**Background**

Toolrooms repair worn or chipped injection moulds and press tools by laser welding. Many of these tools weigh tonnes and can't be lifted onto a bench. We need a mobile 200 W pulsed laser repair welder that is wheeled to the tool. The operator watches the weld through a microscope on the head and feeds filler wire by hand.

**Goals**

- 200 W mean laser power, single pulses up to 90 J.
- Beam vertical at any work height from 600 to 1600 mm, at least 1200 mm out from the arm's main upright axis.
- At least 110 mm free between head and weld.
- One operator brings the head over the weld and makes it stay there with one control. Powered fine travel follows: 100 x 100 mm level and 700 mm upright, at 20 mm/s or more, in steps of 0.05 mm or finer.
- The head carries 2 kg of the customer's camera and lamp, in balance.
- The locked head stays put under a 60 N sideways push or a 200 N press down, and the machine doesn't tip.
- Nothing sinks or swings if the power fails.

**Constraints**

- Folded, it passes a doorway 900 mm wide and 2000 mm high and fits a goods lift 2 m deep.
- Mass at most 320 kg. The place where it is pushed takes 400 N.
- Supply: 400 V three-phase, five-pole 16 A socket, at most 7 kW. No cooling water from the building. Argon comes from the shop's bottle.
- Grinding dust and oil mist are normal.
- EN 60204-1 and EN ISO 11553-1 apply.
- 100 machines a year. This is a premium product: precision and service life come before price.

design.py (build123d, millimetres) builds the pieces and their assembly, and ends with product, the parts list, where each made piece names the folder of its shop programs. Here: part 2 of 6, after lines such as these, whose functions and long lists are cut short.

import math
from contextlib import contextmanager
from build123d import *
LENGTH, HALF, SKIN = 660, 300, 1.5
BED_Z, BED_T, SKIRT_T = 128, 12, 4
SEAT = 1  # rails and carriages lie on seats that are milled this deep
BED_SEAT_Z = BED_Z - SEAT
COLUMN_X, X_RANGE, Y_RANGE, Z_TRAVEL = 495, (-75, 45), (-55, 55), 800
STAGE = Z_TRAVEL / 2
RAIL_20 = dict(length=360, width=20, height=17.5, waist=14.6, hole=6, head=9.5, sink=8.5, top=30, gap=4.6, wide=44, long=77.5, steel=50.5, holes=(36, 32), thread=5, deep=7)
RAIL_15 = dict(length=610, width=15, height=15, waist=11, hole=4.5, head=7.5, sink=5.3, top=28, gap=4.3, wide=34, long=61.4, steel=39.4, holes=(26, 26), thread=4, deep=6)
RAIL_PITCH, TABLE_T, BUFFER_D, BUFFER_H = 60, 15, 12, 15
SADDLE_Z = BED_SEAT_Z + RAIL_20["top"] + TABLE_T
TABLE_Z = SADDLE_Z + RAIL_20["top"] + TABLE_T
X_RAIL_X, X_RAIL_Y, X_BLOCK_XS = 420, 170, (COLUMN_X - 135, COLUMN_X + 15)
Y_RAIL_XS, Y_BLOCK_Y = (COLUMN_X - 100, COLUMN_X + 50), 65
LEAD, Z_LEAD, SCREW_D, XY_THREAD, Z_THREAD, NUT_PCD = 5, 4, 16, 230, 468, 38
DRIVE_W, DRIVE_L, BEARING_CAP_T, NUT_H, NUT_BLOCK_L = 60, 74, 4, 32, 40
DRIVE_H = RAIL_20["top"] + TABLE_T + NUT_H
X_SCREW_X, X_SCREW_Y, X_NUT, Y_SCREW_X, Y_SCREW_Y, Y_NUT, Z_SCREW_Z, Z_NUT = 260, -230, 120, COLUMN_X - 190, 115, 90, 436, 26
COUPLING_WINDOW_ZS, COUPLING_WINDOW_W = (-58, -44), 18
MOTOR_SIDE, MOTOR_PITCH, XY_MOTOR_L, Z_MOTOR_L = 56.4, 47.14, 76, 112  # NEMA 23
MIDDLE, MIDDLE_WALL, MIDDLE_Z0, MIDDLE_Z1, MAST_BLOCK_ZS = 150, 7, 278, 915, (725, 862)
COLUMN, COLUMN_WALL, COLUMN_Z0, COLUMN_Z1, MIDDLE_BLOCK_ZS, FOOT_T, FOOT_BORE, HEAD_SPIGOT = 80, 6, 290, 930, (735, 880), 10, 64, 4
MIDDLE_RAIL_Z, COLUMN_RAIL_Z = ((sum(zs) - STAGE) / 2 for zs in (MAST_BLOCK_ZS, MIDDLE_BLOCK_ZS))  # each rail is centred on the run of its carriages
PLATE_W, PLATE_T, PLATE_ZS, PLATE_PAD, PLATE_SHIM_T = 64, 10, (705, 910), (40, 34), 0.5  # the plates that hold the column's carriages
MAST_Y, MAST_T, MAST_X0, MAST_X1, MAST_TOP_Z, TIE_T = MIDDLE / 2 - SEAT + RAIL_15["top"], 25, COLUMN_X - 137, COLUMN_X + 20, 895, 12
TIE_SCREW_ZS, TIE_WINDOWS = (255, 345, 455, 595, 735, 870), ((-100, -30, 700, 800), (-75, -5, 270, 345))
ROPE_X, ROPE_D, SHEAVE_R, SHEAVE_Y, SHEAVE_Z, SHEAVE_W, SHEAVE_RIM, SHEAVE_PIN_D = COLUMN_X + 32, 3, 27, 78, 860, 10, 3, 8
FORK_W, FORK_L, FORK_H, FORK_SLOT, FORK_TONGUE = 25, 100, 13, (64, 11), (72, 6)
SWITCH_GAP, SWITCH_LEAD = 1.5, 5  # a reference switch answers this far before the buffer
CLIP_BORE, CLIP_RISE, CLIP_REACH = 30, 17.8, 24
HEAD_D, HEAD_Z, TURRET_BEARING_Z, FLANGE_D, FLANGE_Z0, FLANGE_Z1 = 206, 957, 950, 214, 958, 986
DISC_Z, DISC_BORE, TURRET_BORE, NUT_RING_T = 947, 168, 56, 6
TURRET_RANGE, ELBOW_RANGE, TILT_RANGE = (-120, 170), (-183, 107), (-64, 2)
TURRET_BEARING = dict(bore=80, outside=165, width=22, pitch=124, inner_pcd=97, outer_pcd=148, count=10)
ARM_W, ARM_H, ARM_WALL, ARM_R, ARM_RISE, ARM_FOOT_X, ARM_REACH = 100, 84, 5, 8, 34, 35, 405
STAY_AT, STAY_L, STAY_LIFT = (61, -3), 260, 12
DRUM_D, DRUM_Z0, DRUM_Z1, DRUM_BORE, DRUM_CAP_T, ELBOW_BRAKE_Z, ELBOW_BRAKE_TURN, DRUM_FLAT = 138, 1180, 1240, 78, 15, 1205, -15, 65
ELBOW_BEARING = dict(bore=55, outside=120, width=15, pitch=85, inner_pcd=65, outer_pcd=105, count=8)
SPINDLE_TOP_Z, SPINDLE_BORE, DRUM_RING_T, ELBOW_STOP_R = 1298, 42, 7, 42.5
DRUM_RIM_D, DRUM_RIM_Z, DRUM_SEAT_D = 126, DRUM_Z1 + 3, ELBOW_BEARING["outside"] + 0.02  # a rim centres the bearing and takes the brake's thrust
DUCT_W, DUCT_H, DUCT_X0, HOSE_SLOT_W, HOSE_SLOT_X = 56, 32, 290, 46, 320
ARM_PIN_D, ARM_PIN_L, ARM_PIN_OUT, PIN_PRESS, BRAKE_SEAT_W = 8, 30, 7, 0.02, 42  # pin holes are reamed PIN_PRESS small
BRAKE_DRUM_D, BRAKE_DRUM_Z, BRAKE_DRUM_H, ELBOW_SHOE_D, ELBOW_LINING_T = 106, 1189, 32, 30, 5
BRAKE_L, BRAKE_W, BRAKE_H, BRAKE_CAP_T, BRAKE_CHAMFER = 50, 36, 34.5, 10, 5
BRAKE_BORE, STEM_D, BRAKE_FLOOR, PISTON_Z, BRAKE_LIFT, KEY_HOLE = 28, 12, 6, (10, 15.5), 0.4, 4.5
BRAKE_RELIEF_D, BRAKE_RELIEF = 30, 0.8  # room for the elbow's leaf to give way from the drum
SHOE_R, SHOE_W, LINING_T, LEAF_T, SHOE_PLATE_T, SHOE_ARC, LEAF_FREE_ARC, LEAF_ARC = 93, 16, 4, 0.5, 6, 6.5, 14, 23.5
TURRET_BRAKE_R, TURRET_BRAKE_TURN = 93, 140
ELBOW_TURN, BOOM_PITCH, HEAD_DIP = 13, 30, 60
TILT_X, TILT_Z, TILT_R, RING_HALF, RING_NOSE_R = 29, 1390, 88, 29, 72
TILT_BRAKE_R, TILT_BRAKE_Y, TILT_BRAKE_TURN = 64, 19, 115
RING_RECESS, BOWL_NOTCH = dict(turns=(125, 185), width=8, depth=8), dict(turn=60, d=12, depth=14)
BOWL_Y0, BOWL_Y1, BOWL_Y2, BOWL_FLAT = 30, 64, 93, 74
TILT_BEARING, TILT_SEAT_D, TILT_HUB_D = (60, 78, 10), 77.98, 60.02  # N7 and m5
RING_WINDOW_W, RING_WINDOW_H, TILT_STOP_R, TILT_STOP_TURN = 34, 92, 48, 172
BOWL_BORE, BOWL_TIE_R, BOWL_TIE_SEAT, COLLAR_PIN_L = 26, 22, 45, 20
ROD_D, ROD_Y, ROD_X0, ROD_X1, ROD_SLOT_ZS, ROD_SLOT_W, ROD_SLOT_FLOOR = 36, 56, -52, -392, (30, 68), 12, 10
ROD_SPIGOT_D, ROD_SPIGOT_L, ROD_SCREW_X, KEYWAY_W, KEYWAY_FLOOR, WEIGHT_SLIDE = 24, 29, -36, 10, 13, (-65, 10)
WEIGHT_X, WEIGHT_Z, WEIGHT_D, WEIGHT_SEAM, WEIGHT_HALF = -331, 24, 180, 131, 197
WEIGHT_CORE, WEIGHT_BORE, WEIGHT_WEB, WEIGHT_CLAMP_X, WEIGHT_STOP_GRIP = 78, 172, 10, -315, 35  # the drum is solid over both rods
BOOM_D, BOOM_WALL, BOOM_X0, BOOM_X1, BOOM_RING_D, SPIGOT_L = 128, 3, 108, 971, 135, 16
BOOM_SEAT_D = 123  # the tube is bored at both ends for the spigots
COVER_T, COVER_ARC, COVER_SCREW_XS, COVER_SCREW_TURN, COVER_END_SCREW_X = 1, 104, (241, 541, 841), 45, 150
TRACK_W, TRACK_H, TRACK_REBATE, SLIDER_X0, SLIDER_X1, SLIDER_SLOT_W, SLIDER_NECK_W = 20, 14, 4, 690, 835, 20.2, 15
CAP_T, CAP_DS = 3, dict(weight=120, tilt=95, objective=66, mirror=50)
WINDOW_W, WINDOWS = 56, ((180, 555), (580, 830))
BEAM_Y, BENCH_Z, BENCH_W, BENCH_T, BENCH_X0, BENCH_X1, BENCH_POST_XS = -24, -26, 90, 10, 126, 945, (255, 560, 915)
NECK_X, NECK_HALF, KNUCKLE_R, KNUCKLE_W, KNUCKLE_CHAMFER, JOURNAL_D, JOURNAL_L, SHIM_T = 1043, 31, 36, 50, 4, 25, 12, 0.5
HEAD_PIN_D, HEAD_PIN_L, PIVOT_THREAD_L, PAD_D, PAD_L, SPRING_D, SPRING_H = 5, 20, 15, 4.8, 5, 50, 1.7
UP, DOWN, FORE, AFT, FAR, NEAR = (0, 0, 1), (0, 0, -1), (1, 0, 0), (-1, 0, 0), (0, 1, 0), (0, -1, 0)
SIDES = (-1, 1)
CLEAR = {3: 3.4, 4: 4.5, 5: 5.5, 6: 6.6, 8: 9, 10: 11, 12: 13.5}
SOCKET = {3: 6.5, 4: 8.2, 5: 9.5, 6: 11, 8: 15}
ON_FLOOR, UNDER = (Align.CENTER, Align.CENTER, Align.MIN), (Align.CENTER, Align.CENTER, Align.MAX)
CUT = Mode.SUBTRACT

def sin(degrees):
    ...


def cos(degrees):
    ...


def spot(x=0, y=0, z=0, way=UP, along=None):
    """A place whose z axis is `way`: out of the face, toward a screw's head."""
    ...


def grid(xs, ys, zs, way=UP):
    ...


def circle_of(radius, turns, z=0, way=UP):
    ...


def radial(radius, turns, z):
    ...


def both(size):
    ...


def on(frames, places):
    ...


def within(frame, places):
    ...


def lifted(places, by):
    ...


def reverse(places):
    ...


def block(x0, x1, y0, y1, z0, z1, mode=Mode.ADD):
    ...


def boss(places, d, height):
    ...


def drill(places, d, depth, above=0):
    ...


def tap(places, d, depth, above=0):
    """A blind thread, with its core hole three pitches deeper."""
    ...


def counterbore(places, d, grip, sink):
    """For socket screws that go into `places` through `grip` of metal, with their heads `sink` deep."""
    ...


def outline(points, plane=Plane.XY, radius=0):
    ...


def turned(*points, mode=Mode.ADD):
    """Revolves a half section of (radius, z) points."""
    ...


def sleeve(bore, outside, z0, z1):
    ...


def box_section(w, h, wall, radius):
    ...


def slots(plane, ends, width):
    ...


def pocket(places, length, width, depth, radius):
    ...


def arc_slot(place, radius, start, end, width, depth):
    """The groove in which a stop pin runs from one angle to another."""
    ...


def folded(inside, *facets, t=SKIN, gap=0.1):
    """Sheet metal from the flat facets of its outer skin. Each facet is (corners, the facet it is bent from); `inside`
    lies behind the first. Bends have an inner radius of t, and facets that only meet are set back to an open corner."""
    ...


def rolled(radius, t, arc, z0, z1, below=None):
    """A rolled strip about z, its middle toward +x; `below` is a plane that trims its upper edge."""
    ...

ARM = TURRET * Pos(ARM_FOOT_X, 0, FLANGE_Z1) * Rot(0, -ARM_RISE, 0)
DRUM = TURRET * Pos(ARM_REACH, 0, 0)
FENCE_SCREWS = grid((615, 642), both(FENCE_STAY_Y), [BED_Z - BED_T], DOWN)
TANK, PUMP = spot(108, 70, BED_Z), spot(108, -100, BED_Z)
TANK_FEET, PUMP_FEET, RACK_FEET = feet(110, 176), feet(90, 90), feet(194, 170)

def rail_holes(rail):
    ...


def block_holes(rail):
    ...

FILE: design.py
def rail_seats(places, rail):
    """Milled flat and in line, for rails that lie at `places`."""
    for place in lifted(places, SEAT):
        extrude(slots(Plane(place), [[(x, 0) for x in both(rail["length"] / 2)]], rail["width"] + 1), -SEAT, mode=CUT)


X_RAILS = grid([X_RAIL_X], both(X_RAIL_Y), [BED_SEAT_Z])
X_BLOCKS = grid(X_BLOCK_XS, both(X_RAIL_Y), [BED_SEAT_Z])
Y_RAILS = [spot(x, 0, SADDLE_Z, UP, FAR) for x in Y_RAIL_XS]
Y_BLOCKS = [spot(x, y, SADDLE_Z, UP, FAR) for x in Y_RAIL_XS for y in both(Y_BLOCK_Y)]
MIDDLE_SIDE = lambda s, z, x=0: spot(COLUMN_X + x, s * MIDDLE / 2, z, (0, s, 0), UP)
COLUMN_SIDE = lambda s, z, y=0: spot(COLUMN_X + s * COLUMN / 2, y, z, (s, 0, 0), UP)
MIDDLE_RAILS, MAST_BLOCKS = (lifted([MIDDLE_SIDE(s, z) for s in SIDES for z in zs], -SEAT) for zs in ([MIDDLE_RAIL_Z], MAST_BLOCK_ZS))
COLUMN_RAILS, MIDDLE_BLOCKS = (lifted([COLUMN_SIDE(s, z) for s in SIDES for z in zs], -SEAT) for zs in ([COLUMN_RAIL_Z], MIDDLE_BLOCK_ZS))

# The column's carriages hang on two plates, whose pads reach through windows in the middle stage; a shim under each plate is picked to the measured gap
PLATE_Z, PLATE_L = sum(PLATE_ZS) / 2, PLATE_ZS[1] - PLATE_ZS[0]
PLATE_SEATS = [spot(COLUMN_X + s * (MIDDLE / 2 - SEAT), 0, PLATE_Z, (s, 0, 0), UP) for s in SIDES]
PLATE_PADS = grid([z - PLATE_Z for z in MIDDLE_BLOCK_ZS], [0], [0])
PAD_H = (MIDDLE - COLUMN) / 2 - RAIL_15["top"] + PLATE_SHIM_T
PLATE_SCREWS = on(PLATE_PADS, grid(both(17), both(25), [0]))

# buffers beside the rails meet the carriages at the ends of travel
REACH_20, REACH_15 = (RAIL_20["long"] + BUFFER_D) / 2, (RAIL_15["long"] + BUFFER_D) / 2
X_BUFFERS = grid((X_BLOCK_XS[0] + X_RANGE[0] - REACH_20, X_BLOCK_XS[1] + X_RANGE[1] + REACH_20), [X_RAIL_Y - 18], [BED_Z])
Y_BUFFERS = grid([Y_RAIL_XS[0] + 18], both(Y_BLOCK_Y + Y_RANGE[1] + REACH_20), [SADDLE_Z])
MIDDLE_BUFFERS = [MIDDLE_SIDE(-1, z, -15) for z in (MAST_BLOCK_ZS[1] + REACH_15, MAST_BLOCK_ZS[0] - REACH_15 - STAGE)]
COLUMN_BUFFERS = [COLUMN_SIDE(1, z, 15) for z in (MIDDLE_BLOCK_ZS[1] + REACH_15, MIDDLE_BLOCK_ZS[0] - REACH_15 - STAGE)]

# a drive's frame: the screw runs along z from its bearing, the housing's foot lies toward -y
X_DRIVE = spot(X_SCREW_X, X_SCREW_Y, BED_SEAT_Z + DRIVE_H, FORE, FAR)
Y_DRIVE = spot(Y_SCREW_X, Y_SCREW_Y, SADDLE_Z + DRIVE_H, NEAR, FORE)
Z_DRIVE = spot(COLUMN_X - MIDDLE / 2 - NUT_H, MAST_Y - DRIVE_H, Z_SCREW_Z, UP, AFT)
X_NUT_AT, Y_NUT_AT, Z_NUT_AT = X_DRIVE * Pos(0, 0, X_NUT), Y_DRIVE * Pos(0, 0, Y_NUT), Z_DRIVE * Pos(0, 0, Z_NUT) * Rot(0, 0, -90)
DRIVE_FEET = grid(both(20), [-DRIVE_H], (-60, -14), NEAR)
MOTOR_SCREWS = grid(both(MOTOR_PITCH / 2), both(MOTOR_PITCH / 2), [-DRIVE_L], DOWN)
BEARING_CAP_SCREWS = grid(both(20), both(20), [0])
NUT_SCREWS = circle_of(NUT_PCD / 2, (45, 135, 225, 315), 0, DOWN)
NUT_FEET = grid(both(23), [-NUT_H], (9, 31), FAR)
NUT_BLOCK_TOP = 22
SHAFT_BRAKE_SCREWS = circle_of(24, (90, 210, 330), -DRIVE_L - Z_MOTOR_L, DOWN)
DRIVE_SIDE_SCREWS = [spot(DRIVE_W / 2, y, z, FORE) for y, z in ((-36, -14), (-36, -60), (-62, -37))]
MAST_FEET = grid((372, 436, 500), both(MAST_Y + MAST_T / 2), [TABLE_Z], DOWN)
TIE_SCREWS = grid([MAST_X0], both(MAST_Y + MAST_T / 2), TIE_SCREW_ZS, AFT)
TABLE_ANCHORS = grid([ROPE_X], both(SHEAVE_Y + SHEAVE_R), [TABLE_Z])
COLUMN_ANCHORS = grid([ROPE_X], both(SHEAVE_Y - SHEAVE_R), [COLUMN_Z0])
SHEAVES = grid([ROPE_X - SHEAVE_W / 2], both(SHEAVE_Y), [SHEAVE_Z], FORE)
SHEAVE_BLOCKS = [MIDDLE_SIDE(s, SHEAVE_Z, ROPE_X - COLUMN_X) for s in SIDES]
SHEAVE_BLOCK_SCREWS, SHEAVE_PIN = grid(both(FORK_L / 2 - 7), [0], [0]), spot(0, FORK_W / 2, SHEAVE_Y - MIDDLE / 2, FAR)
SADDLE_X0, TABLE_HALF = Y_SCREW_X - 33, MAST_Y + MAST_T + 3
X_SWITCH, Y_SWITCH = spot(SADDLE_X0 + X_RANGE[0] + SWITCH_LEAD, 60, BED_SEAT_Z), spot(470, Y_RANGE[0] - TABLE_HALF + SWITCH_LEAD, SADDLE_Z)
Z_SWITCH = spot(450, -MAST_Y, MIDDLE_Z0 + SWITCH_LEAD / 2, FAR, UP)
SWITCH_SCREWS, SWITCH_H = grid(both(10), [0], [0]), MAST_Y - MIDDLE / 2 - SWITCH_GAP
# the lift's encoder: its head on the right mast reads a scale on the middle stage over the whole stroke
SCALE_L, SCALE_W, SCALE_T, ENCODER_GAP = 450, 10, 1.5, 1
LIFT_SCALE, LIFT_ENCODER = MIDDLE_SIDE(-1, 530, -45), spot(COLUMN_X - 45, -MAST_Y, 530 + STAGE / 2, FAR, UP)
ENCODER_SCREWS, ENCODER_H = grid(both(14), [0], [0]), MAST_Y - MIDDLE / 2 - SCALE_T - ENCODER_GAP
# clips keep the leads of switch and encoder on mast and tie, out of the way of the umbilical's loop
MAST_LEAD_CLIPS, TIE_LEAD_CLIPS = grid([424], [-MAST_Y], (380, 500, 620), FAR), [spot(MAST_X0 - TIE_T, -104, z, AFT, UP) for z in (775, 787)]
SWITCH_LIFT = RAIL_20["top"] - SWITCH_GAP - SWITCH_H
MAST_CLIP, CLIP_SCREW = spot(385, -MAST_Y, 688, FAR), spot(CLIP_REACH)


def make_bed_plate():
    wide, narrow = HALF - SKIN - SKIRT_T, 170
    side = [(20, narrow), (165, narrow), (165, wide), (503, wide), (503, 265), (655, 265)]
    with BuildPart() as bed:
        extrude(outline(side + [(x, -y) for x, y in side[::-1]], Plane.XY.offset(BED_Z), 6), BED_T, dir=DOWN)
        rail_seats(X_RAILS, RAIL_20)
        pocket([spot(X_SCREW_X - DRIVE_L / 2, X_SCREW_Y, BED_Z)], DRIVE_L + 8, DRIVE_W + 8, SEAT, 9)
        pocket(lifted([X_SWITCH], SEAT), 40, 24, SEAT, 9)
        drill(on(X_RAILS, rail_holes(RAIL_20)) + on(TANK, TANK_FEET) + on(PUMP, PUMP_FEET), 5, BED_T)
        drill(X_BUFFERS, 5, BED_T)
        drill(on(X_SWITCH, SWITCH_SCREWS), 4, BED_T)
        drill(FENCE_SCREWS, 8, BED_T)
        drill(lifted(MAST_FEET, TABLE_Z - BED_Z), 16, BED_T, BED_T)  # ways for the key
        drill(lifted(on(X_DRIVE, DRIVE_FEET), BED_T - SEAT), CLEAR[6], BED_T)
    return bed.part


def make_saddle():
    x0, x1, y, lug = SADDLE_X0, COLUMN_X + 72, X_RAIL_Y + 25, X_SCREW_X + X_NUT
    corners = [(x0, y), (x0, -y), (lug - 8, -y), (lug - 8, X_SCREW_Y - 32), (lug + 48, X_SCREW_Y - 32), (lug + 48, -y), (x1, -y), (x1, y)]
    with BuildPart() as saddle:
        extrude(outline(corners, Plane.XY.offset(SADDLE_Z), 10), TABLE_T, dir=DOWN)
        counterbore(on(X_BLOCKS, block_holes(RAIL_20)), 5, TABLE_T - 5, 5)
        drill(on(Y_RAILS, rail_holes(RAIL_20)) + Y_BUFFERS, 5, TABLE_T)
        drill(on(X_NUT_AT, NUT_FEET), 6, TABLE_T)
        drill(on(Y_SWITCH, SWITCH_SCREWS), 4, TABLE_T)
        counterbore(on(Y_DRIVE, DRIVE_FEET), 6, TABLE_T - 7, 7)
        drill(lifted(MAST_FEET, TABLE_Z - SADDLE_Z), 16, TABLE_T, TABLE_T)  # ways for the key
    return saddle.part


def make_table():
    x0, x1, y, lug = Y_SCREW_X + 37, COLUMN_X + 76, TABLE_HALF, Y_SCREW_Y - Y_NUT
    corners = [(x0, y), (x0, lug + 4), (Y_SCREW_X - 32, lug + 4), (Y_SCREW_X - 32, lug - 44), (x0, lug - 44), (x0, -y), (x1, -y), (x1, y)]
    with BuildPart() as table:
        extrude(outline(corners, Plane.XY.offset(TABLE_Z), 10), TABLE_T, dir=DOWN)
        counterbore(on(Y_BLOCKS, block_holes(RAIL_20)), 5, TABLE_T - 5, 5)
        drill(on(Y_NUT_AT, NUT_FEET) + TABLE_ANCHORS, 6, TABLE_T)
        drill(lifted(MAST_FEET, TABLE_T), CLEAR[8], TABLE_T)
    return table.part


def mast_plate(s):
    block(MAST_X0, MAST_X1, s * MAST_Y, s * (MAST_Y + MAST_T), TABLE_Z, MAST_TOP_Z)
    mine = lambda places: [place for place in places if place.position.Y * s > 0]
    counterbore(mine(on(MAST_BLOCKS, block_holes(RAIL_15))), 4, 20, MAST_T - 20)
    tap(mine(MAST_FEET), 8, 18)
    tap(mine(TIE_SCREWS), 8, 21)


def make_right_mast():
    with BuildPart() as mast:
        mast_plate(-1)
        tap(on(Z_SWITCH, SWITCH_SCREWS) + on(LIFT_ENCODER, ENCODER_SCREWS), 4, 9)
        tap([MAST_CLIP * CLIP_SCREW], 6, 13)
    return mast.part


def make_left_mast():
    with BuildPart() as mast:
        mast_plate(1)
        counterbore(on(Z_DRIVE, DRIVE_FEET), 6, MAST_T - 7, 7)
    return mast.part


def make_mast_tie():
    """Makes one channel of the masts, which bears the arm's moment sideways, and takes the lift screw's thrust in its own plane."""
    with BuildPart() as tie:
        block(MAST_X0 - TIE_T, MAST_X0, *both(MAST_Y + MAST_T), TABLE_Z + 1, MAST_TOP_Z)
        for y0, y1, z0, z1 in TIE_WINDOWS:  # for the umbilical and the lift's leads
            pocket([spot(MAST_X0, (y0 + y1) / 2, (z0 + z1) / 2, FORE)], y1 - y0, z1 - z0, TIE_T, 15)
        drill(lifted(TIE_SCREWS, TIE_T), CLEAR[8], TIE_T)
        drill(lifted(on(Z_DRIVE, DRIVE_SIDE_SCREWS), TIE_T), CLEAR[6], TIE_T)
    return tie.part


MIDDLE_AT, COLUMN_AT = spot(COLUMN_X, 0, MIDDLE_Z0), spot(COLUMN_X, 0, COLUMN_Z0)


def make_middle_stage():
    with BuildPart() as tube:
        extrude(box_section(MIDDLE, MIDDLE, MIDDLE_WALL, MIDDLE_WALL + 3), MIDDLE_Z1 - MIDDLE_Z0)
        rail_seats(within(MIDDLE_AT, MIDDLE_RAILS), RAIL_15)
        pocket(within(MIDDLE_AT, lifted(PLATE_SEATS, SEAT)), PLATE_L + 20, PLATE_W + 2, SEAT, 6)
        pocket(within(MIDDLE_AT, on(PLATE_SEATS, PLATE_PADS)), PLATE_PAD[0] + 3, PLATE_PAD[1] + 3, MIDDLE_WALL, 4)
        pocket(within(MIDDLE_AT, SHEAVE_BLOCKS), FORK_TONGUE[0] + 0.1, FORK_W + 0.2, MIDDLE_WALL, 4)
        drill(within(MIDDLE_AT, on(MIDDLE_RAILS, rail_holes(RAIL_15))), 4, MIDDLE_WALL)
        drill(within(MIDDLE_AT, MIDDLE_BUFFERS + on(PLATE_SEATS, PLATE_SCREWS) + on(SHEAVE_BLOCKS, SHEAVE_BLOCK_SCREWS)), 5, MIDDLE_WALL)
        drill(within(MIDDLE_AT, on(Z_NUT_AT, NUT_FEET)), 6, MIDDLE_WALL)
    return tube.part


def make_carriage_plate():
    with BuildPart() as plate:
        Box(PLATE_L, PLATE_W, PLATE_T, align=ON_FLOOR)
        with Locations(*PLATE_PADS):
            Box(*PLATE_PAD, PAD_H, align=UNDER)
        counterbore(on(PLATE_PADS, lifted(block_holes(RAIL_15), -RAIL_15["top"] - PAD_H)), 4, 11, PAD_H + PLATE_T - 11)
        counterbore(PLATE_SCREWS, 5, 4.5, PLATE_T - 4.5)
    return plate.part


def make_carriage_shim():
    with BuildPart() as shim:
        Box(PLATE_L, PLATE_W, PLATE_SHIM_T, align=ON_FLOOR)
        pocket(lifted(PLATE_PADS, PLATE_SHIM_T), PLATE_PAD[0] + 3, PLATE_PAD[1] + 3, PLATE_SHIM_T, 4)
        drill(lifted(PLATE_SCREWS, PLATE_SHIM_T), CLEAR[5], PLATE_SHIM_T)
    return shim.part


def make_column_tube():
    with BuildPart() as tube:
        extrude(box_section(COLUMN, COLUMN, COLUMN_WALL, COLUMN_WALL + 3), COLUMN_Z1 - COLUMN_Z0)
        rail_seats(within(COLUMN_AT, COLUMN_RAILS), RAIL_15)
        drill(within(COLUMN_AT, on(COLUMN_RAILS, rail_holes(RAIL_15))), 4, COLUMN_WALL)
        drill(within(COLUMN_AT, COLUMN_BUFFERS), 5, COLUMN_WALL)
    return tube.part


def make_column_foot():
    with BuildPart() as foot:
        extrude(outline([(-44, -66.5), (44, -66.5), (44, 66.5), (-44, 66.5)], radius=5), FOOT_T, dir=DOWN)
        drill([spot()], FOOT_BORE, FOOT_T)
        drill(within(COLUMN_AT, COLUMN_ANCHORS), 6, FOOT_T)
    return foot.part


def make_drive_housing():
    with BuildPart() as housing:
        block(*both(DRIVE_W / 2), -DRIVE_H, DRIVE_W / 2, -DRIVE_L, 0)
        turned((0, 0), (14.5, 0), (14, -0.5), (14, -16), (12, -16), (12, -19), (19.1, -19), (19.1, -DRIVE_L), (0, -DRIVE_L), mode=CUT)  # bearing seat; NEMA 23 pilot
        extrude(slots(Plane.XZ.offset(-DRIVE_W / 2), [[(0, z) for z in COUPLING_WINDOW_ZS]], COUPLING_WINDOW_W), DRIVE_W / 2, mode=CUT)  # window for the coupling's screws
        tap(DRIVE_FEET + DRIVE_SIDE_SCREWS, 6, 16)
        tap(MOTOR_SCREWS, 4, 10)
        tap(BEARING_CAP_SCREWS, 4, 10)
    return housing.part


def make_bearing_cap():
    with BuildPart() as cap:
        extrude(outline([(-27, -27), (27, -27), (27, 27), (-27, 27)], radius=6), BEARING_CAP_T)
        drill([spot(z=BEARING_CAP_T)], 23.5, BEARING_CAP_T)
        drill(lifted(BEARING_CAP_SCREWS, BEARING_CAP_T), CLEAR[4], BEARING_CAP_T)
    return cap.part


def make_nut_block():
    with BuildPart() as nut_block:
        block(-30, 30, -NUT_H, NUT_BLOCK_TOP, 0, NUT_BLOCK_L)
        turned((0, 0), (14.5, 0), (14, 0.5), (14, NUT_BLOCK_L), (0, NUT_BLOCK_L), mode=CUT)
        tap(NUT_SCREWS, 5, 12)
        counterbore(NUT_FEET, 6, 43, NUT_H + NUT_BLOCK_TOP - 43)
    return nut_block.part


def make_sheave():
    groove = ROPE_D / 2 + 0.1
    with BuildPart() as sheave:
        with BuildSketch(Plane.XZ):
            bore, rim = (SHEAVE_PIN_D + 0.1) / 2, SHEAVE_R + SHEAVE_RIM
            add(outline([(bore, 0), (rim, 0), (rim, SHEAVE_W), (bore, SHEAVE_W)]))
            SlotCenterPoint((rim, SHEAVE_W / 2), (SHEAVE_R + 0.1, SHEAVE_W / 2), 2 * groove, mode=CUT)
        revolve(axis=Axis.Z)
    return sheave.part


def make_sheave_block():
    """A fork that holds the sheave's pin at both ends. Its tongue bears in the middle stage's window, and the ends of its slot keep the rope in the groove."""
    with BuildPart() as fork:
        Box(FORK_L, FORK_W, FORK_H, align=ON_FLOOR)
        with BuildSketch():
            RectangleRounded(FORK_TONGUE[0], FORK_W, 4.5)
        extrude(amount=-FORK_TONGUE[1])
        pocket([spot(z=FORK_H)], *FORK_SLOT, FORK_H + FORK_TONGUE[1], 3)
        drill([SHEAVE_PIN], SHEAVE_PIN_D - PIN_PRESS, FORK_W)
        counterbore(SHEAVE_BLOCK_SCREWS, 5, FORK_H - 5.5, 5.5)
    return fork.part


# ---------------------------------------------------------------- turret, lower arm and elbow
TURRET_INNER_SCREWS = circle_of(TURRET_BEARING["inner_pcd"] / 2, TURRET_BEARING["count"], TURRET_BEARING_Z)
TURRET_TOP_Z, RECESS_Z = TURRET_BEARING_Z + TURRET_BEARING["width"], TURRET_BEARING_Z - NUT_RING_T - 2
DISC_SCREWS = circle_of((HEAD_D + DISC_BORE) / 4, 4, DISC_Z, DOWN)
TURRET_OUTER_SCREWS = circle_of(TURRET_BEARING["outer_pcd"] / 2, [sense * turn for turn in (54, 90, 126, 162) for sense in SIDES], TURRET_TOP_Z)  # the arm covers the front two
TURRET_STOP_TURN = TURRET_BRAKE_TURN - 180 + sum(TURRET_RANGE) / 2
TURRET_STOP, = circle_of(TURRET_BRAKE_R, [TURRET_STOP_TURN], HEAD_Z)
BRAKE_SCREWS, BRAKE_CAP_SCREWS = ([spot(s * 18.5, s * y) for s in SIDES] for y in (7, -7))
LEAF_SCREWS = on(Pos(0, SHOE_R, 0), circle_of(SHOE_R, (270 - LEAF_ARC, 270 + LEAF_ARC), LINING_T + LEAF_T, DOWN))
TURRET_BRAKE = Rot(0, 0, TURRET_BRAKE_TURN) * spot(TURRET_BRAKE_R, 0, FLANGE_Z1, UP, FAR)
TURRET_SHOE = TURRET_BRAKE * Pos(0, 0, HEAD_Z - FLANGE_Z1)
ELBOW_BRAKE = Rot(0, 0, ELBOW_BRAKE_TURN) * spot(DRUM_FLAT, 0, ELBOW_BRAKE_Z, FORE, NEAR)
ELBOW_TOP_Z = DRUM_Z1 + ELBOW_BEARING["width"]
ELBOW_OUTER_SCREWS = circle_of(ELBOW_BEARING["outer_pcd"] / 2, ELBOW_BEARING["count"], DRUM_Z1)
ELBOW_INNER_SCREWS = circle_of(ELBOW_BEARING["inner_pcd"] / 2, ELBOW_BEARING["count"], ELBOW_TOP_Z, DOWN)
DRUM_CAP_SCREWS = circle_of(62, (60, 120, 240, 300), DRUM_Z0, DOWN)
DRUM_RING_Z = ELBOW_TOP_Z + DRUM_RING_T
BRAKE_DRUM_SCREWS = lifted(ELBOW_INNER_SCREWS, ELBOW_TOP_Z - BRAKE_DRUM_Z)
ELBOW_STOP = spot(0, ELBOW_STOP_R, DRUM_RING_Z + 1, DOWN)
OIL_HOLE = spot(30, ARM_W / 2, 14, FAR)
RING_FOOT_SCREWS = grid(both(33), both(20), [SPINDLE_TOP_Z], DOWN)
STAY_BOLTS = grid((STAY_AT[0], STAY_AT[0] + STAY_L), [-ARM_W / 2], [STAY_AT[1]], NEAR)
DUCT_SCREWS = grid((DUCT_X0 + 12, DUCT_X0 + 42), both(DUCT_W / 2 + 9), [-ARM_H / 2], DOWN)


def shoe_outline(place, arc, width=SHOE_W):
    """A curved strip for a shoe whose rubbing face lies at `place`, with y toward the joint's axis."""
    with BuildSketch(Plane(place)) as sketch:
        with BuildLine() as line:
            CenterArc((0, SHOE_R), SHOE_R, 270 - arc, 2 * arc)
        SlotArc(line.edge(), width)
    return sketch.sketch


def leaf_seat(shoe):
    """The recess, the room to flex and the two threads for a shoe's leaf."""
    extrude(shoe_outline(shoe, LEAF_ARC, SHOE_W + 1), LINING_T + LEAF_T, mode=CUT)
    extrude(shoe_outline(shoe, LEAF_FREE_ARC, SHOE_W + 1), LINING_T + LEAF_T + 1, mode=CUT)
    tap(on(shoe, LEAF_SCREWS), 6, 12)


def make_column_head():
    r, seat, bore = HEAD_D / 2, TURRET_BEARING["bore"] / 2 - 0.02, TURRET_BORE / 2
    spigot, low = COLUMN / 2 - COLUMN_WALL - 0.5, COLUMN_Z1 - HEAD_SPIGOT
    with BuildPart() as head:
        turned((bore, low), (spigot, low), (spigot, COLUMN_Z1), (r - 1, COLUMN_Z1), (r, COLUMN_Z1 + 1), (r, DISC_Z), (DISC_BORE / 2, DISC_Z), (DISC_BORE / 2, RECESS_Z), (57, RECESS_Z), (57, TURRET_BEARING_Z),
               (seat, TURRET_BEARING_Z), (seat, HEAD_Z - 0.5), (seat - 0.5, HEAD_Z), (bore + 2, HEAD_Z), (bore, HEAD_Z - 2))
        tap(TURRET_INNER_SCREWS, 5, 11)
        drill(lifted(DISC_SCREWS, DISC_Z - COLUMN_Z1), CLEAR[5], DISC_Z - COLUMN_Z1)
        drill([TURRET_STOP], ARM_PIN_D - PIN_PRESS, ARM_PIN_L - ARM_PIN_OUT)
    return head.part


def make_brake_disc():
    with BuildPart() as disc:
        sleeve(DISC_BORE, HEAD_D, DISC_Z, HEAD_Z)
        drill(reverse(DISC_SCREWS), 5, 0, HEAD_Z - DISC_Z)
        drill([TURRET_STOP], ARM_PIN_D + 0.2, HEAD_Z - DISC_Z)
    return disc.part


def make_nut_ring():
    with BuildPart() as ring:
        sleeve(132, TURRET_BEARING["outside"] - 1, TURRET_BEARING_Z - NUT_RING_T, TURRET_BEARING_Z)
        drill(lifted(TURRET_OUTER_SCREWS, -TURRET_BEARING["width"]), 5, NUT_RING_T)
    return ring.part


def make_turret_flange():
    r, seat = FLANGE_D / 2, TURRET_BEARING["outside"] / 2 + 0.03
    with BuildPart() as flange:
        turned((seat + 0.5, FLANGE_Z0), (r - 1, FLANGE_Z0), (r, FLANGE_Z0 + 1), (r, FLANGE_Z1 - 2), (r - 2, FLANGE_Z1), (TURRET_BORE / 2, FLANGE_Z1), (TURRET_BORE / 2, TURRET_TOP_Z + 2),
               (66, TURRET_TOP_Z + 2), (66, TURRET_TOP_Z), (seat, TURRET_TOP_Z), (seat, FLANGE_Z0 + 0.5))
        counterbore(TURRET_OUTER_SCREWS, 5, 7, FLANGE_Z1 - TURRET_TOP_Z - 7)
        arc_slot(spot(z=FLANGE_Z0 + ARM_PIN_OUT - 0.5), TURRET_BRAKE_R, *(TURRET_STOP_TURN - turn for turn in TURRET_RANGE[::-1]), ARM_PIN_D + 0.2, ARM_PIN_OUT)
        leaf_seat(TURRET_SHOE)
        extrude(shoe_outline(TURRET_SHOE, SHOE_ARC, SHOE_W + 1), LINING_T + LEAF_T + SHOE_PLATE_T + 1, mode=CUT)
        drill([TURRET_BRAKE], CLEAR[6], FLANGE_Z1 - FLANGE_Z0)
        tap(on(TURRET_BRAKE, BRAKE_SCREWS), 5, 12)
    return flange.part


ARM_L = 470


def make_lower_arm():
    with BuildPart() as arm:
        extrude(Plane.YZ.offset(-100) * box_section(ARM_W, ARM_H, ARM_WALL, ARM_R), ARM_L + 100)
        split(bisect_by=Plane(ARM.inverse() * Pos(0, 0, FLANGE_Z1)))
        drill(within(ARM, [DRUM * Pos(0, 0, TILT_Z)]), DRUM_D, 400)  # coped to the drum
        extrude(slots(Plane.XY.offset(-ARM_H / 2), [((HOSE_SLOT_X, 0), (ARM_L, 0))], HOSE_SLOT_W), ARM_WALL, mode=CUT)  # the hoses leave for the duct
        drill(STAY_BOLTS, 11, ARM_WALL)  # for rivet nuts M8
        drill([OIL_HOLE], 9, ARM_WALL)
        drill(DUCT_SCREWS, 4, ARM_WALL)
    return arm.part


def make_hose_duct():
    y, top, low, wing = DUCT_W / 2, -ARM_H / 2, -ARM_H / 2 - DUCT_H, DUCT_X0 + 54
    tip = lambda z: (DRUM_Z0 - DRUM_CAP_T - 1 - FLANGE_Z1 - z * cos(ARM_RISE)) / sin(ARM_RISE)  # its end runs level, under the drum
    facets = [([(DUCT_X0, -y, low), (tip(low) - 2, -y, low), (tip(low) - 2, y, low), (DUCT_X0, y, low)], None)]
    for s in SIDES:
        facets += [([(DUCT_X0, s * y, low), (tip(low), s * y, low), (tip(top - SKIN), s * y, top - SKIN), (DUCT_X0, s * y, top - SKIN)], 0),
                   ([(DUCT_X0, s * y, top - SKIN), (wing, s * y, top - SKIN), (wing, s * (y + 16), top - SKIN), (DUCT_X0, s * (y + 16), top - SKIN)], len(facets))]
    with BuildPart() as duct:
        add(folded((DUCT_X0, 0, 0), *facets))
        drill(lifted(DUCT_SCREWS, SKIN), CLEAR[4], SKIN)
    return duct.part


def make_stay_rod():
    end = STAY_L / 2 - 20
    with BuildPart() as rod:
        turned((0, -end), (3.3, -end), (4, 0.7 - end), (4, 44 - end), (6, 46 - end), (6, end - 46), (4, end - 44), (4, end - 0.7), (3.3, end), (0, end))
    return rod.part


def make_elbow_drum():
    r, bore, room, ceiling = DRUM_D / 2, DRUM_BORE / 2, BRAKE_DRUM_D / 2 + 1, BRAKE_DRUM_Z + BRAKE_DRUM_H + 1
    rim, seat = DRUM_RIM_D / 2, DRUM_SEAT_D / 2
    with BuildPart() as drum:
        turned((room, DRUM_Z0), (r, DRUM_Z0), (r, DRUM_Z1), (rim, DRUM_Z1), (rim, DRUM_RIM_Z), (seat + 0.5, DRUM_RIM_Z), (seat, DRUM_RIM_Z - 0.5), (seat, DRUM_Z1),
               (46, DRUM_Z1), (46, DRUM_Z1 - 2), (bore, DRUM_Z1 - 2), (bore, ceiling), (room, ceiling))
        with Locations(ELBOW_BRAKE):
            Box(70, BRAKE_SEAT_W, 10, align=ON_FLOOR, mode=CUT)  # seat of the brake
        drill([ELBOW_BRAKE], ELBOW_SHOE_D + 1, 20)
        drill(on(ELBOW_BRAKE, BRAKE_SCREWS), 5, 20)
        tap(ELBOW_OUTER_SCREWS, 5, 12)
        tap(DRUM_CAP_SCREWS, 4, 9)
    return drum.part


def make_drum_cap():
    r, low = DRUM_D / 2 - 0.5, DRUM_Z0 - DRUM_CAP_T
    with BuildPart() as cap:
        turned((26, low), (r - 1.5, low), (r, low + 1.5), (r, DRUM_Z0), (26, DRUM_Z0))
        block(-r - 1, 0, *both(HOSE_SLOT_W / 2), low, DRUM_Z0, CUT)  # the hoses come in from the duct
        counterbore(DRUM_CAP_SCREWS, 4, 9, DRUM_CAP_T - 9)
    return cap.part


def make_drum_ring():
    r, seat, low = DRUM_D / 2 - 0.5, ELBOW_BEARING["outside"] / 2 + 0.05, DRUM_Z1 + 0.3
    relief, step_z = DRUM_RIM_D / 2 + 0.5, DRUM_RIM_Z + 0.5  # clear of the drum's rim
    with BuildPart() as ring:
        turned((relief, low), (r, low), (r, DRUM_RING_Z - 9), (r - 8, DRUM_RING_Z), (39.5, DRUM_RING_Z), (39.5, ELBOW_TOP_Z + 0.5), (46, ELBOW_TOP_Z + 0.5), (46, ELBOW_TOP_Z),
               (seat, ELBOW_TOP_Z), (seat, step_z + 0.5), (seat + 0.5, step_z), (relief, step_z))
        with Locations(*lifted(ELBOW_OUTER_SCREWS, DRUM_RING_Z - DRUM_Z1)):
            CounterSinkHole(CLEAR[5] / 2, 5.6, counter_sink_angle=90)
        arc_slot(spot(z=DRUM_RING_Z), ELBOW_STOP_R, *(90 + ELBOW_TURN + turn for turn in ELBOW_RANGE), ARM_PIN_D + 0.2, DRUM_RING_T)
    return ring.part


def make_elbow_spindle():
    tail, bore, low = ELBOW_BEARING["bore"] / 2 - 0.02, SPINDLE_BORE / 2, DRUM_Z1 - 6
    with BuildPart() as spindle:
        turned((bore + 2, low), (tail - 1, low), (tail, low + 1), (tail, ELBOW_TOP_Z), (37.5, ELBOW_TOP_Z), (37.5, DRUM_RING_Z + 1), (58, DRUM_RING_Z + 1), (58, 1273), (54, 1277),
               (49, SPINDLE_TOP_Z), (bore, SPINDLE_TOP_Z), (bore, low + 2))
        tap(ELBOW_INNER_SCREWS, 5, 12)
        drill([ELBOW_STOP], ARM_PIN_D - PIN_PRESS, ARM_PIN_L - ARM_PIN_OUT)
        counterbore(RING_FOOT_SCREWS, 6, 16, SPINDLE_TOP_Z - ELBOW_TOP_Z - 16)
    return spindle.part


def make_brake_drum():
    r, neck, top = BRAKE_DRUM_D / 2, DRUM_BORE / 2 - 1, BRAKE_DRUM_Z + BRAKE_DRUM_H
    seat, bore = ELBOW_BEARING["bore"] / 2 + 0.02, SPINDLE_BORE / 2
    with BuildPart() as drum:
        turned((bore + 3, BRAKE_DRUM_Z), (r - 0.5, BRAKE_DRUM_Z), (r, BRAKE_DRUM_Z + 0.5), (r, top), (neck, top), (neck, DRUM_Z1), (seat + 0.5, DRUM_Z1), (seat, DRUM_Z1 - 0.5),
               (seat, DRUM_Z1 - 7), (bore, DRUM_Z1 - 7), (bore, BRAKE_DRUM_Z + 3))
        drill(BRAKE_DRUM_SCREWS, CLEAR[5], DRUM_Z1 - BRAKE_DRUM_Z)
    return drum.part


# Disc springs press each shoe with 6500 N, and the shoes hang on steel leaves, without play. At a friction of 0.28 that holds 170 N m at the turret,
# 95 at the elbow and 230 at the tilt, whose cylinder floats between two shoes. Oil at 200 bar gives 10 kN against 8500 N of the lifted springs.
# A set screw through the piston sets the lift: with the oil on it is run in until the shoe touches
BRAKE_PORT = spot(0, BRAKE_W / 2, BRAKE_FLOOR + 2.5, FAR)
RING_ZS, LEAD_IN = (3, PISTON_Z[0] + 3), (0.7, 1.2)


def brake_block(height):
    with BuildSketch() as sketch:
        Rectangle(BRAKE_L, BRAKE_W)
        chamfer(sketch.vertices(), BRAKE_CHAMFER)
    extrude(sketch.sketch, height)

def make_brake_body():
    stem, bore, (flare, deep) = STEM_D / 2, BRAKE_BORE / 2, LEAD_IN
    with BuildPart() as body:
        brake_block(BRAKE_H)
        turned((0, 0), (stem, 0), (stem, BRAKE_FLOOR - deep), (stem + flare, BRAKE_FLOOR), (bore, BRAKE_FLOOR), (bore, BRAKE_H - deep), (bore + flare, BRAKE_H), (0, BRAKE_H), mode=CUT)
        drill([spot(way=DOWN)], BRAKE_RELIEF_D, BRAKE_RELIEF)
        drill(lifted(BRAKE_SCREWS, BRAKE_H), CLEAR[5], BRAKE_H)
        tap(lifted(BRAKE_CAP_SCREWS, BRAKE_H), 5, 14)
        drill([BRAKE_PORT], 5, BRAKE_W / 2 - 10)
    return body.part


def make_brake_cap():
    with BuildPart() as cap:
        brake_block(BRAKE_CAP_T)
        counterbore(BRAKE_SCREWS + BRAKE_CAP_SCREWS, 5, 4.8, BRAKE_CAP_T - 4.8)
        drill([spot(z=BRAKE_CAP_T)], KEY_HOLE, BRAKE_CAP_T)
    return cap.part


def make_brake_piston():
    stem, r, (low, top), end = STEM_D / 2 - 0.025, BRAKE_BORE / 2 - 0.025, PISTON_Z, BRAKE_H - BRAKE_LIFT
    groove = lambda radius, z: [(radius, z - 1), (radius - 1.175, z - 1), (radius - 1.175, z + 1), (radius, z + 1)]
    with BuildPart() as piston:
        turned((0, 0), (stem - 0.4, 0), (stem, 0.4), *groove(stem, RING_ZS[0]), (stem, low), (r - 0.4, low), (r, low + 0.4), *groove(r, RING_ZS[1]), (r, top), (stem, top), (stem, end), (0, end))
        drill([spot(z=end)], 6, end)
        drill([spot(z=end)], CLEAR[6], end - top)
    return piston.part


def make_turret_shoe():
    with BuildPart() as shoe:
        extrude(shoe_outline(spot(), SHOE_ARC), LINING_T)
    return shoe.part


def make_tilt_shoe():
    with BuildPart() as shoe:
        add(make_turret_shoe())
        drill([spot(z=LINING_T)], KEY_HOLE, LINING_T)
    return shoe.part


def make_shoe_leaf():
    with BuildPart() as leaf:
        extrude(shoe_outline(spot(z=LINING_T), LEAF_ARC), LEAF_T)
        drill(LEAF_SCREWS, 6.1, 0, LEAF_T)
        drill([spot(z=LINING_T + LEAF_T)], KEY_HOLE, LEAF_T)
    return leaf.part


def make_shoe_plate():
    with BuildPart() as plate:
        extrude(shoe_outline(spot(z=LINING_T + LEAF_T), SHOE_ARC), SHOE_PLATE_T)
    return plate.part


ELBOW_SHOE_Z = BRAKE_DRUM_D / 2 - DRUM_FLAT + ELBOW_LINING_T


def make_elbow_shoe():
    with BuildPart() as shoe:
        height = ELBOW_LINING_T + 3
        boss([spot(z=ELBOW_SHOE_Z - height)], ELBOW_SHOE_D, height)
        drill([spot(0, ELBOW_SHOE_D, -DRUM_FLAT, FAR)], BRAKE_DRUM_D, 2 * ELBOW_SHOE_D)  # hollowed to the drum
    return shoe.part


def make_elbow_shoe_plate():
    with BuildPart() as plate:
        turned((0, ELBOW_SHOE_Z), (ELBOW_SHOE_D / 2, ELBOW_SHOE_Z), (ELBOW_SHOE_D / 2, -1), (6, -1), (6, 0), (3.98, 0), (3.98, LEAF_T - 0.1), (0, LEAF_T - 0.1))
    return plate.part


def make_elbow_leaf():
    with BuildPart() as leaf:
        brake_block(LEAF_T)
        pocket(grid([0], both(11), [LEAF_T]), 26, 8, LEAF_T, 3)
        drill([spot(z=LEAF_T)], 8, LEAF_T)
        drill(lifted(BRAKE_SCREWS, LEAF_T), 5.1, LEAF_T)
    return leaf.part


# ---------------------------------------------------------------- tilt housing and counterweight
TILT_BRAKE = Rot(0, -TILT_BRAKE_TURN, 0) * spot(TILT_BRAKE_R, TILT_BRAKE_Y, 0, NEAR, DOWN)
TILT_SHOES = [Rot(0, -TILT_BRAKE_TURN, 0) * spot(TILT_BRAKE_R, s * BOWL_Y0, 0, (0, -s, 0), (0, 0, s)) for s in SIDES]
BOWLS = [spot(0, 0, 0, (0, s, 0)) for s in SIDES]
TILT_STOP = Rot(0, -TILT_STOP_TURN, 0) * spot(TILT_STOP_R, -RING_HALF, 0, NEAR)
BOWL_TIE, = circle_of(BOWL_TIE_R, [TILT_BRAKE_TURN])  # with the collar and its pins, a screw through both hubs keeps the brake from spreading the bowls
COLLAR_SCREWS = grid([BOWL_FLAT], both(41), both(22), FORE)
COLLAR_PINS = grid([BOWL_FLAT], both(41), both(37), FORE)
ROD_SCREW = spot(ROD_SCREW_X, 0, ROD_Y + ROD_SPIGOT_D / 2)
WEIGHT_AT = spot(WEIGHT_X, 0, WEIGHT_Z, FAR)
WEIGHT_ENDS = [spot(WEIGHT_X, 0, WEIGHT_Z, (0, s, 0)) for s in SIDES]
WEIGHT_END_SCREW = spot(z=WEIGHT_CORE)
# a fixed screw runs in the keyway of the near rod and ends the weight's travel both ways; the lever clamps on the far rod
WEIGHT_STOP, WEIGHT_CLAMP = (spot(WEIGHT_CLAMP_X, s * ROD_Y, -KEYWAY_FLOOR, DOWN) for s in SIDES)
KEYWAY_ZS = (ROD_X0 - WEIGHT_CLAMP_X - WEIGHT_SLIDE[1] + (KEYWAY_W - 8) / 2, ROD_X0 - WEIGHT_CLAMP_X - WEIGHT_SLIDE[0] - (KEYWAY_W - 8) / 2)
WEIGHT_CAP = Pos(0, 0, WEIGHT_HALF - CAP_T) * Rot(0, 0, 30)
TILT_CAP = Pos(0, 0, BOWL_Y2 - CAP_T)


def cap_screws(kind):
    return circle_of(CAP_DS[kind] / 2 - (4.5 if kind == "mirror" else 6), 3)


def cap_seat(place, kind, gap=0):
    """The recess and three threads for a round blue cap whose underside lies at `place`, with a `gap` under it for an O-ring."""
    drill(lifted([place], CAP_T), CAP_DS[kind] + 0.6, CAP_T + gap)
    tap(lifted(on(place, cap_screws(kind)), -gap), 3, 7)


def blue_cap(kind):
    with BuildPart() as cap:
        Cylinder(CAP_DS[kind] / 2, CAP_T, align=ON_FLOOR)
        with Locations(*lifted(cap_screws(kind), CAP_T)):
            CounterSinkHole(CLEAR[3] / 2, 3.4, counter_sink_angle=90)
    return cap.part


def make_weight_cap():
    return blue_cap("weight")


def make_tilt_cap():
    return blue_cap("tilt")


def make_objective_cap():
    return blue_cap("objective")


def make_mirror_cap():
    return blue_cap("mirror")


def make_tilt_ring():
    foot, (_, seat, width) = SPINDLE_TOP_Z - TILT_Z, TILT_BEARING
    with BuildPart() as ring:
        with BuildSketch(Plane.XZ) as side:
            Circle(TILT_R)
            add(outline([(0, 0), (120 * cos(70), 120 * sin(70)), (200, 0), (120 * cos(72), -120 * sin(72))]), mode=CUT)  # room for the boom's collar
            Circle(RING_NOSE_R)
            add(outline([(-TILT_X - 42, foot), (42 - TILT_X, foot), (TILT_R * cos(72), -TILT_R * sin(72)), (0, -40), (-TILT_X - 42, -40)]))
            fillet([v for v in side.vertices() if abs(math.hypot(v.X, v.Y) - RING_NOSE_R) < 0.01 and abs(v.Y) > 1], 9)
            fillet([v for v in side.vertices() if v.X < -60 and -60 < v.Y < -45], 10)
        extrude(amount=RING_HALF, both=True)
        drill([spot(0, RING_HALF, 0, FAR)], seat - 6, 2 * RING_HALF)
        drill([spot(0, s * RING_HALF, 0, (0, s, 0)) for s in SIDES], TILT_SEAT_D, width)
        with BuildSketch(Plane.YZ):  # window for the hoses
            RectangleRounded(RING_WINDOW_W, RING_WINDOW_H, 10)
        extrude(amount=TILT_R, mode=CUT)
        drill([spot(-TILT_X + 4, 0, foot, DOWN)], 34, -foot)
        tap(within(Pos(TILT_X, 0, TILT_Z), RING_FOOT_SCREWS), 6, 16)
        pocket(TILT_SHOES[:1], BRAKE_L + 0.6, BRAKE_W + 0.6, -2 * BOWL_Y0, 6)  # the brake's cylinder floats in it
        for place in TILT_SHOES:
            leaf_seat(place)
        drill([TILT_BRAKE * BRAKE_PORT], 9, 0, 10)
        drill([TILT_STOP], ARM_PIN_D - PIN_PRESS, ARM_PIN_L - ARM_PIN_OUT)
        arc_slot(spot(0, RING_HALF - RING_RECESS["depth"], 0, NEAR), TILT_R, *RING_RECESS["turns"], 2 * RING_RECESS["width"], RING_RECESS["depth"])
    return ring.part


def make_tilt_bowl():
    hub, low, bore = TILT_HUB_D / 2, RING_HALF - TILT_BEARING[2], BOWL_BORE / 2
    with BuildPart() as bowl:
        with BuildSketch(Plane.XZ) as half:
            add(outline([(bore, low), (hub - 0.5, low), (hub, low + 0.5), (hub, RING_HALF), (33, RING_HALF), (33, BOWL_Y0), (TILT_R, BOWL_Y0), (TILT_R, BOWL_Y1), (54, BOWL_Y2), (bore, BOWL_Y2)]))
            fillet([v for v in half.vertices() if v.X == TILT_R and v.Y == BOWL_Y1], 14)
        revolve(axis=Axis.Z)
        block(BOWL_FLAT, TILT_R, -TILT_R, TILT_R, 0, BOWL_Y2, CUT)
        cap_seat(TILT_CAP, "tilt")
        far = lambda places: within(BOWLS[1], [place for place in places if place.position.Y > 0])
        tap(far(COLLAR_SCREWS), 8, 17)
        drill(far(COLLAR_PINS), ARM_PIN_D - PIN_PRESS, COLLAR_PIN_L / 2)
        drill([spot(ROD_X0, 0, ROD_Y, AFT)], ROD_D, 0, 40)
        drill([spot(ROD_X0, 0, ROD_Y, AFT)], ROD_SPIGOT_D, ROD_SPIGOT_L + 1)
        counterbore([ROD_SCREW], 8, 8, BOWL_Y2 - ROD_SCREW.position.Z - 8)
        drill([ROD_SCREW], CLEAR[8], 2)
        counterbore(lifted([BOWL_TIE], low), 8, BOWL_TIE_SEAT - low, BOWL_Y2 - BOWL_TIE_SEAT)
        tap(circle_of(BOWL_TIE_R, [-TILT_BRAKE_TURN], low, DOWN), 8, 19)
        arc_slot(spot(z=RING_HALF + ARM_PIN_OUT + 0.5), TILT_STOP_R, *(TILT_STOP_TURN - BOOM_PITCH - turn for turn in TILT_RANGE[::-1]), ARM_PIN_D + 0.2, ARM_PIN_OUT)
        key_hole = circle_of(TILT_BRAKE_R, [TILT_BRAKE_TURN], BOWL_Y2)  # with the boom level, a key reaches the brake's set screw through it
        drill(key_hole, 11, 26)
        drill(key_hole, 5, BOWL_Y2)
        drill(circle_of(TILT_R, both(BOWL_NOTCH["turn"]), BOWL_Y0, DOWN), BOWL_NOTCH["d"], BOWL_NOTCH["depth"])
    return bowl.part


def make_weight_rod():
    r, spigot, length = ROD_D / 2 - 0.1, ROD_SPIGOT_D / 2 - 0.015, ROD_X0 - ROD_X1
    with BuildPart() as rod:
        turned((0, -ROD_SPIGOT_L), (spigot - 1, -ROD_SPIGOT_L), (spigot, 1 - ROD_SPIGOT_L), (spigot, 0), (r, 0), (r, length - 1), (r - 1, length), (0, length))
        drill([spot(spigot, 0, ROD_X0 - ROD_SCREW_X, FORE)], 8, 2 * spigot)  # a cross screw holds the rod, with its keyway down
        extrude(slots(Plane.XZ.offset(-r), [[(0, z) for z in ROD_SLOT_ZS]], ROD_SLOT_W), r - ROD_SLOT_FLOOR, mode=CUT)
        extrude(slots(Plane.XZ.offset(KEYWAY_FLOOR), [[(0, z) for z in KEYWAY_ZS]], KEYWAY_W), r, mode=CUT)
    return rod.part


def make_weight_drum():
    r, bore = WEIGHT_D / 2, WEIGHT_BORE / 2
    half = [(0, WEIGHT_CORE), (bore, WEIGHT_CORE), (bore, WEIGHT_SEAM), (r - 0.5, WEIGHT_SEAM), (r, WEIGHT_SEAM - 0.5)]
    with BuildPart() as drum:
        turned(*half, *[(radius, -z) for radius, z in half[::-1]])
        drill(within(WEIGHT_AT, grid([ROD_X1 - WEIGHT_SLIDE[1] - 2], both(ROD_Y), [0], FORE)), ROD_D, 0, 2 * r)
        drill(within(WEIGHT_AT, [WEIGHT_STOP, WEIGHT_CLAMP]), 8, 0, 25)
        drill(within(WEIGHT_AT, lifted([WEIGHT_STOP, WEIGHT_CLAMP], 25)), CLEAR[8], 0, r)
        drill(within(WEIGHT_AT, lifted([WEIGHT_STOP], WEIGHT_STOP_GRIP + 0.5)), SOCKET[8], 0, r)
        tap(within(WEIGHT_AT, on(WEIGHT_ENDS, [WEIGHT_END_SCREW])), 10, 22)
    return drum.part


def make_weight_end():
    r, spigot, top = WEIGHT_D / 2, WEIGHT_BORE / 2 - 0.1, WEIGHT_HALF
    web = top - CAP_T - 11
    with BuildPart() as end:
        turned((spigot - 7, WEIGHT_SEAM - 4), (spigot - 0.5, WEIGHT_SEAM - 4), (spigot, WEIGHT_SEAM - 3.5), (spigot, WEIGHT_SEAM), (r - 0.5, WEIGHT_SEAM), (r, WEIGHT_SEAM + 0.5),
               (r, top - 16), (67, top), (12, top), (12, web), (CLEAR[10] / 2, web), (CLEAR[10] / 2, web - WEIGHT_WEB), (spigot - 7, web - WEIGHT_WEB))
        cap_seat(WEIGHT_CAP, "weight")
    return end.part


# ---------------------------------------------------------------- boom; its round pieces have z along the boom and y upward
BOOM_AXIS = spot(0, 0, 0, FORE)
BOOM_R, BOOM_BORE_R = BOOM_D / 2, BOOM_D / 2 - BOOM_WALL
TUBE_SCREWS = {x: radial(BOOM_R, (65, 90, 115, 245, 270, 295), x) for x in (BOOM_X0 + SPIGOT_L / 2, BOOM_X1 - SPIGOT_L / 2)}
COVER_SCREWS = [place for x in COVER_SCREW_XS for place in radial(BOOM_R, both(COVER_SCREW_TURN), x)] + radial(BOOM_R, [0], COVER_END_SCREW_X)
COVERS = [BOOM_AXIS, BOOM_AXIS * Rot(0, 0, 180)]
BENCH_POSTS = grid(BENCH_POST_XS, [0], [BENCH_Z - BENCH_T], DOWN)
POST_L = math.sqrt(BOOM_BORE_R ** 2 - 8 ** 2) + BENCH_Z - BENCH_T
TRACK_SCREWS = grid(BENCH_POST_XS, [0], [-BOOM_R], DOWN)
LOOP_HOLE = spot(940, 0, BOOM_R)
SWIVEL = spot(BOOM_X1, BEAM_Y, 0, AFT)
SWIVEL_CLAMP = spot(BOOM_X1 + (JOURNAL_L - SPRING_H) / 2, BEAM_Y, -JOURNAL_D / 2, DOWN)
SWIVEL_STOP = spot(BOOM_X1 + JOURNAL_L, BEAM_Y, 0, FORE)
SLIDER_Z = -BOOM_R - TRACK_H
SLIDER_CLAMP, SLIDER_HOSE = spot(SLIDER_X1 - 12, -TRACK_W / 2, SLIDER_Z + 6, NEAR), spot(SLIDER_X1 - 28, 0, SLIDER_Z - 16, DOWN)


def make_boom_collar():
    r, spigot, top = BOOM_RING_D / 2, BOOM_SEAT_D / 2 - 0.03, BOOM_X0 + SPIGOT_L
    with BuildPart() as collar:
        turned((28, BOWL_FLAT), (r - 4, BOWL_FLAT), (r, BOWL_FLAT + 4), (r, BOOM_X0 - 1), (r - 1, BOOM_X0), (spigot, BOOM_X0), (spigot, top - 1), (spigot - 1, top),
               (54, top), (54, BOWL_FLAT + 16), (28, BOWL_FLAT + 16))
        drill(within(BOOM_AXIS, lifted(COLLAR_SCREWS, 16)), CLEAR[8], 16)
        drill(within(BOOM_AXIS, reverse(COLLAR_PINS)), ARM_PIN_D + 0.05, COLLAR_PIN_L / 2 + 1)
        drill(TUBE_SCREWS[BOOM_X0 + SPIGOT_L / 2], 5, 12)
    return collar.part


def make_boom_tube():
    with BuildPart() as tube:
        sleeve(2 * BOOM_BORE_R, BOOM_D, BOOM_X0, BOOM_X1)
        drill([spot(z=BOOM_X0, way=DOWN), spot(z=BOOM_X1)], BOOM_SEAT_D, SPIGOT_L + 1)
        for x0, x1 in WINDOWS:  # service windows under the blue covers
            extrude(Plane.YZ * outline([(-WINDOW_W / 2, x0), (WINDOW_W / 2, x0), (WINDOW_W / 2, x1), (-WINDOW_W / 2, x1)], radius=14), BOOM_D, both=True, mode=CUT)
        drill([place for places in TUBE_SCREWS.values() for place in places], CLEAR[5], 6)
        drill(on([Rot(0, 0, 0), Rot(0, 0, 180)], COVER_SCREWS), 3, 6)
        drill(within(BOOM_AXIS, TRACK_SCREWS), CLEAR[6], 6)
        drill(within(BOOM_AXIS, [LOOP_HOLE]), 20, 8)
    return tube.part


def make_boom_cover():
    with BuildPart() as cover:
        add(rolled(BOOM_R, COVER_T, COVER_ARC, BOOM_X0 + 1, BOOM_X1 - 1))
        drill(lifted(COVER_SCREWS, COVER_T), CLEAR[3], 3)
    return cover.part
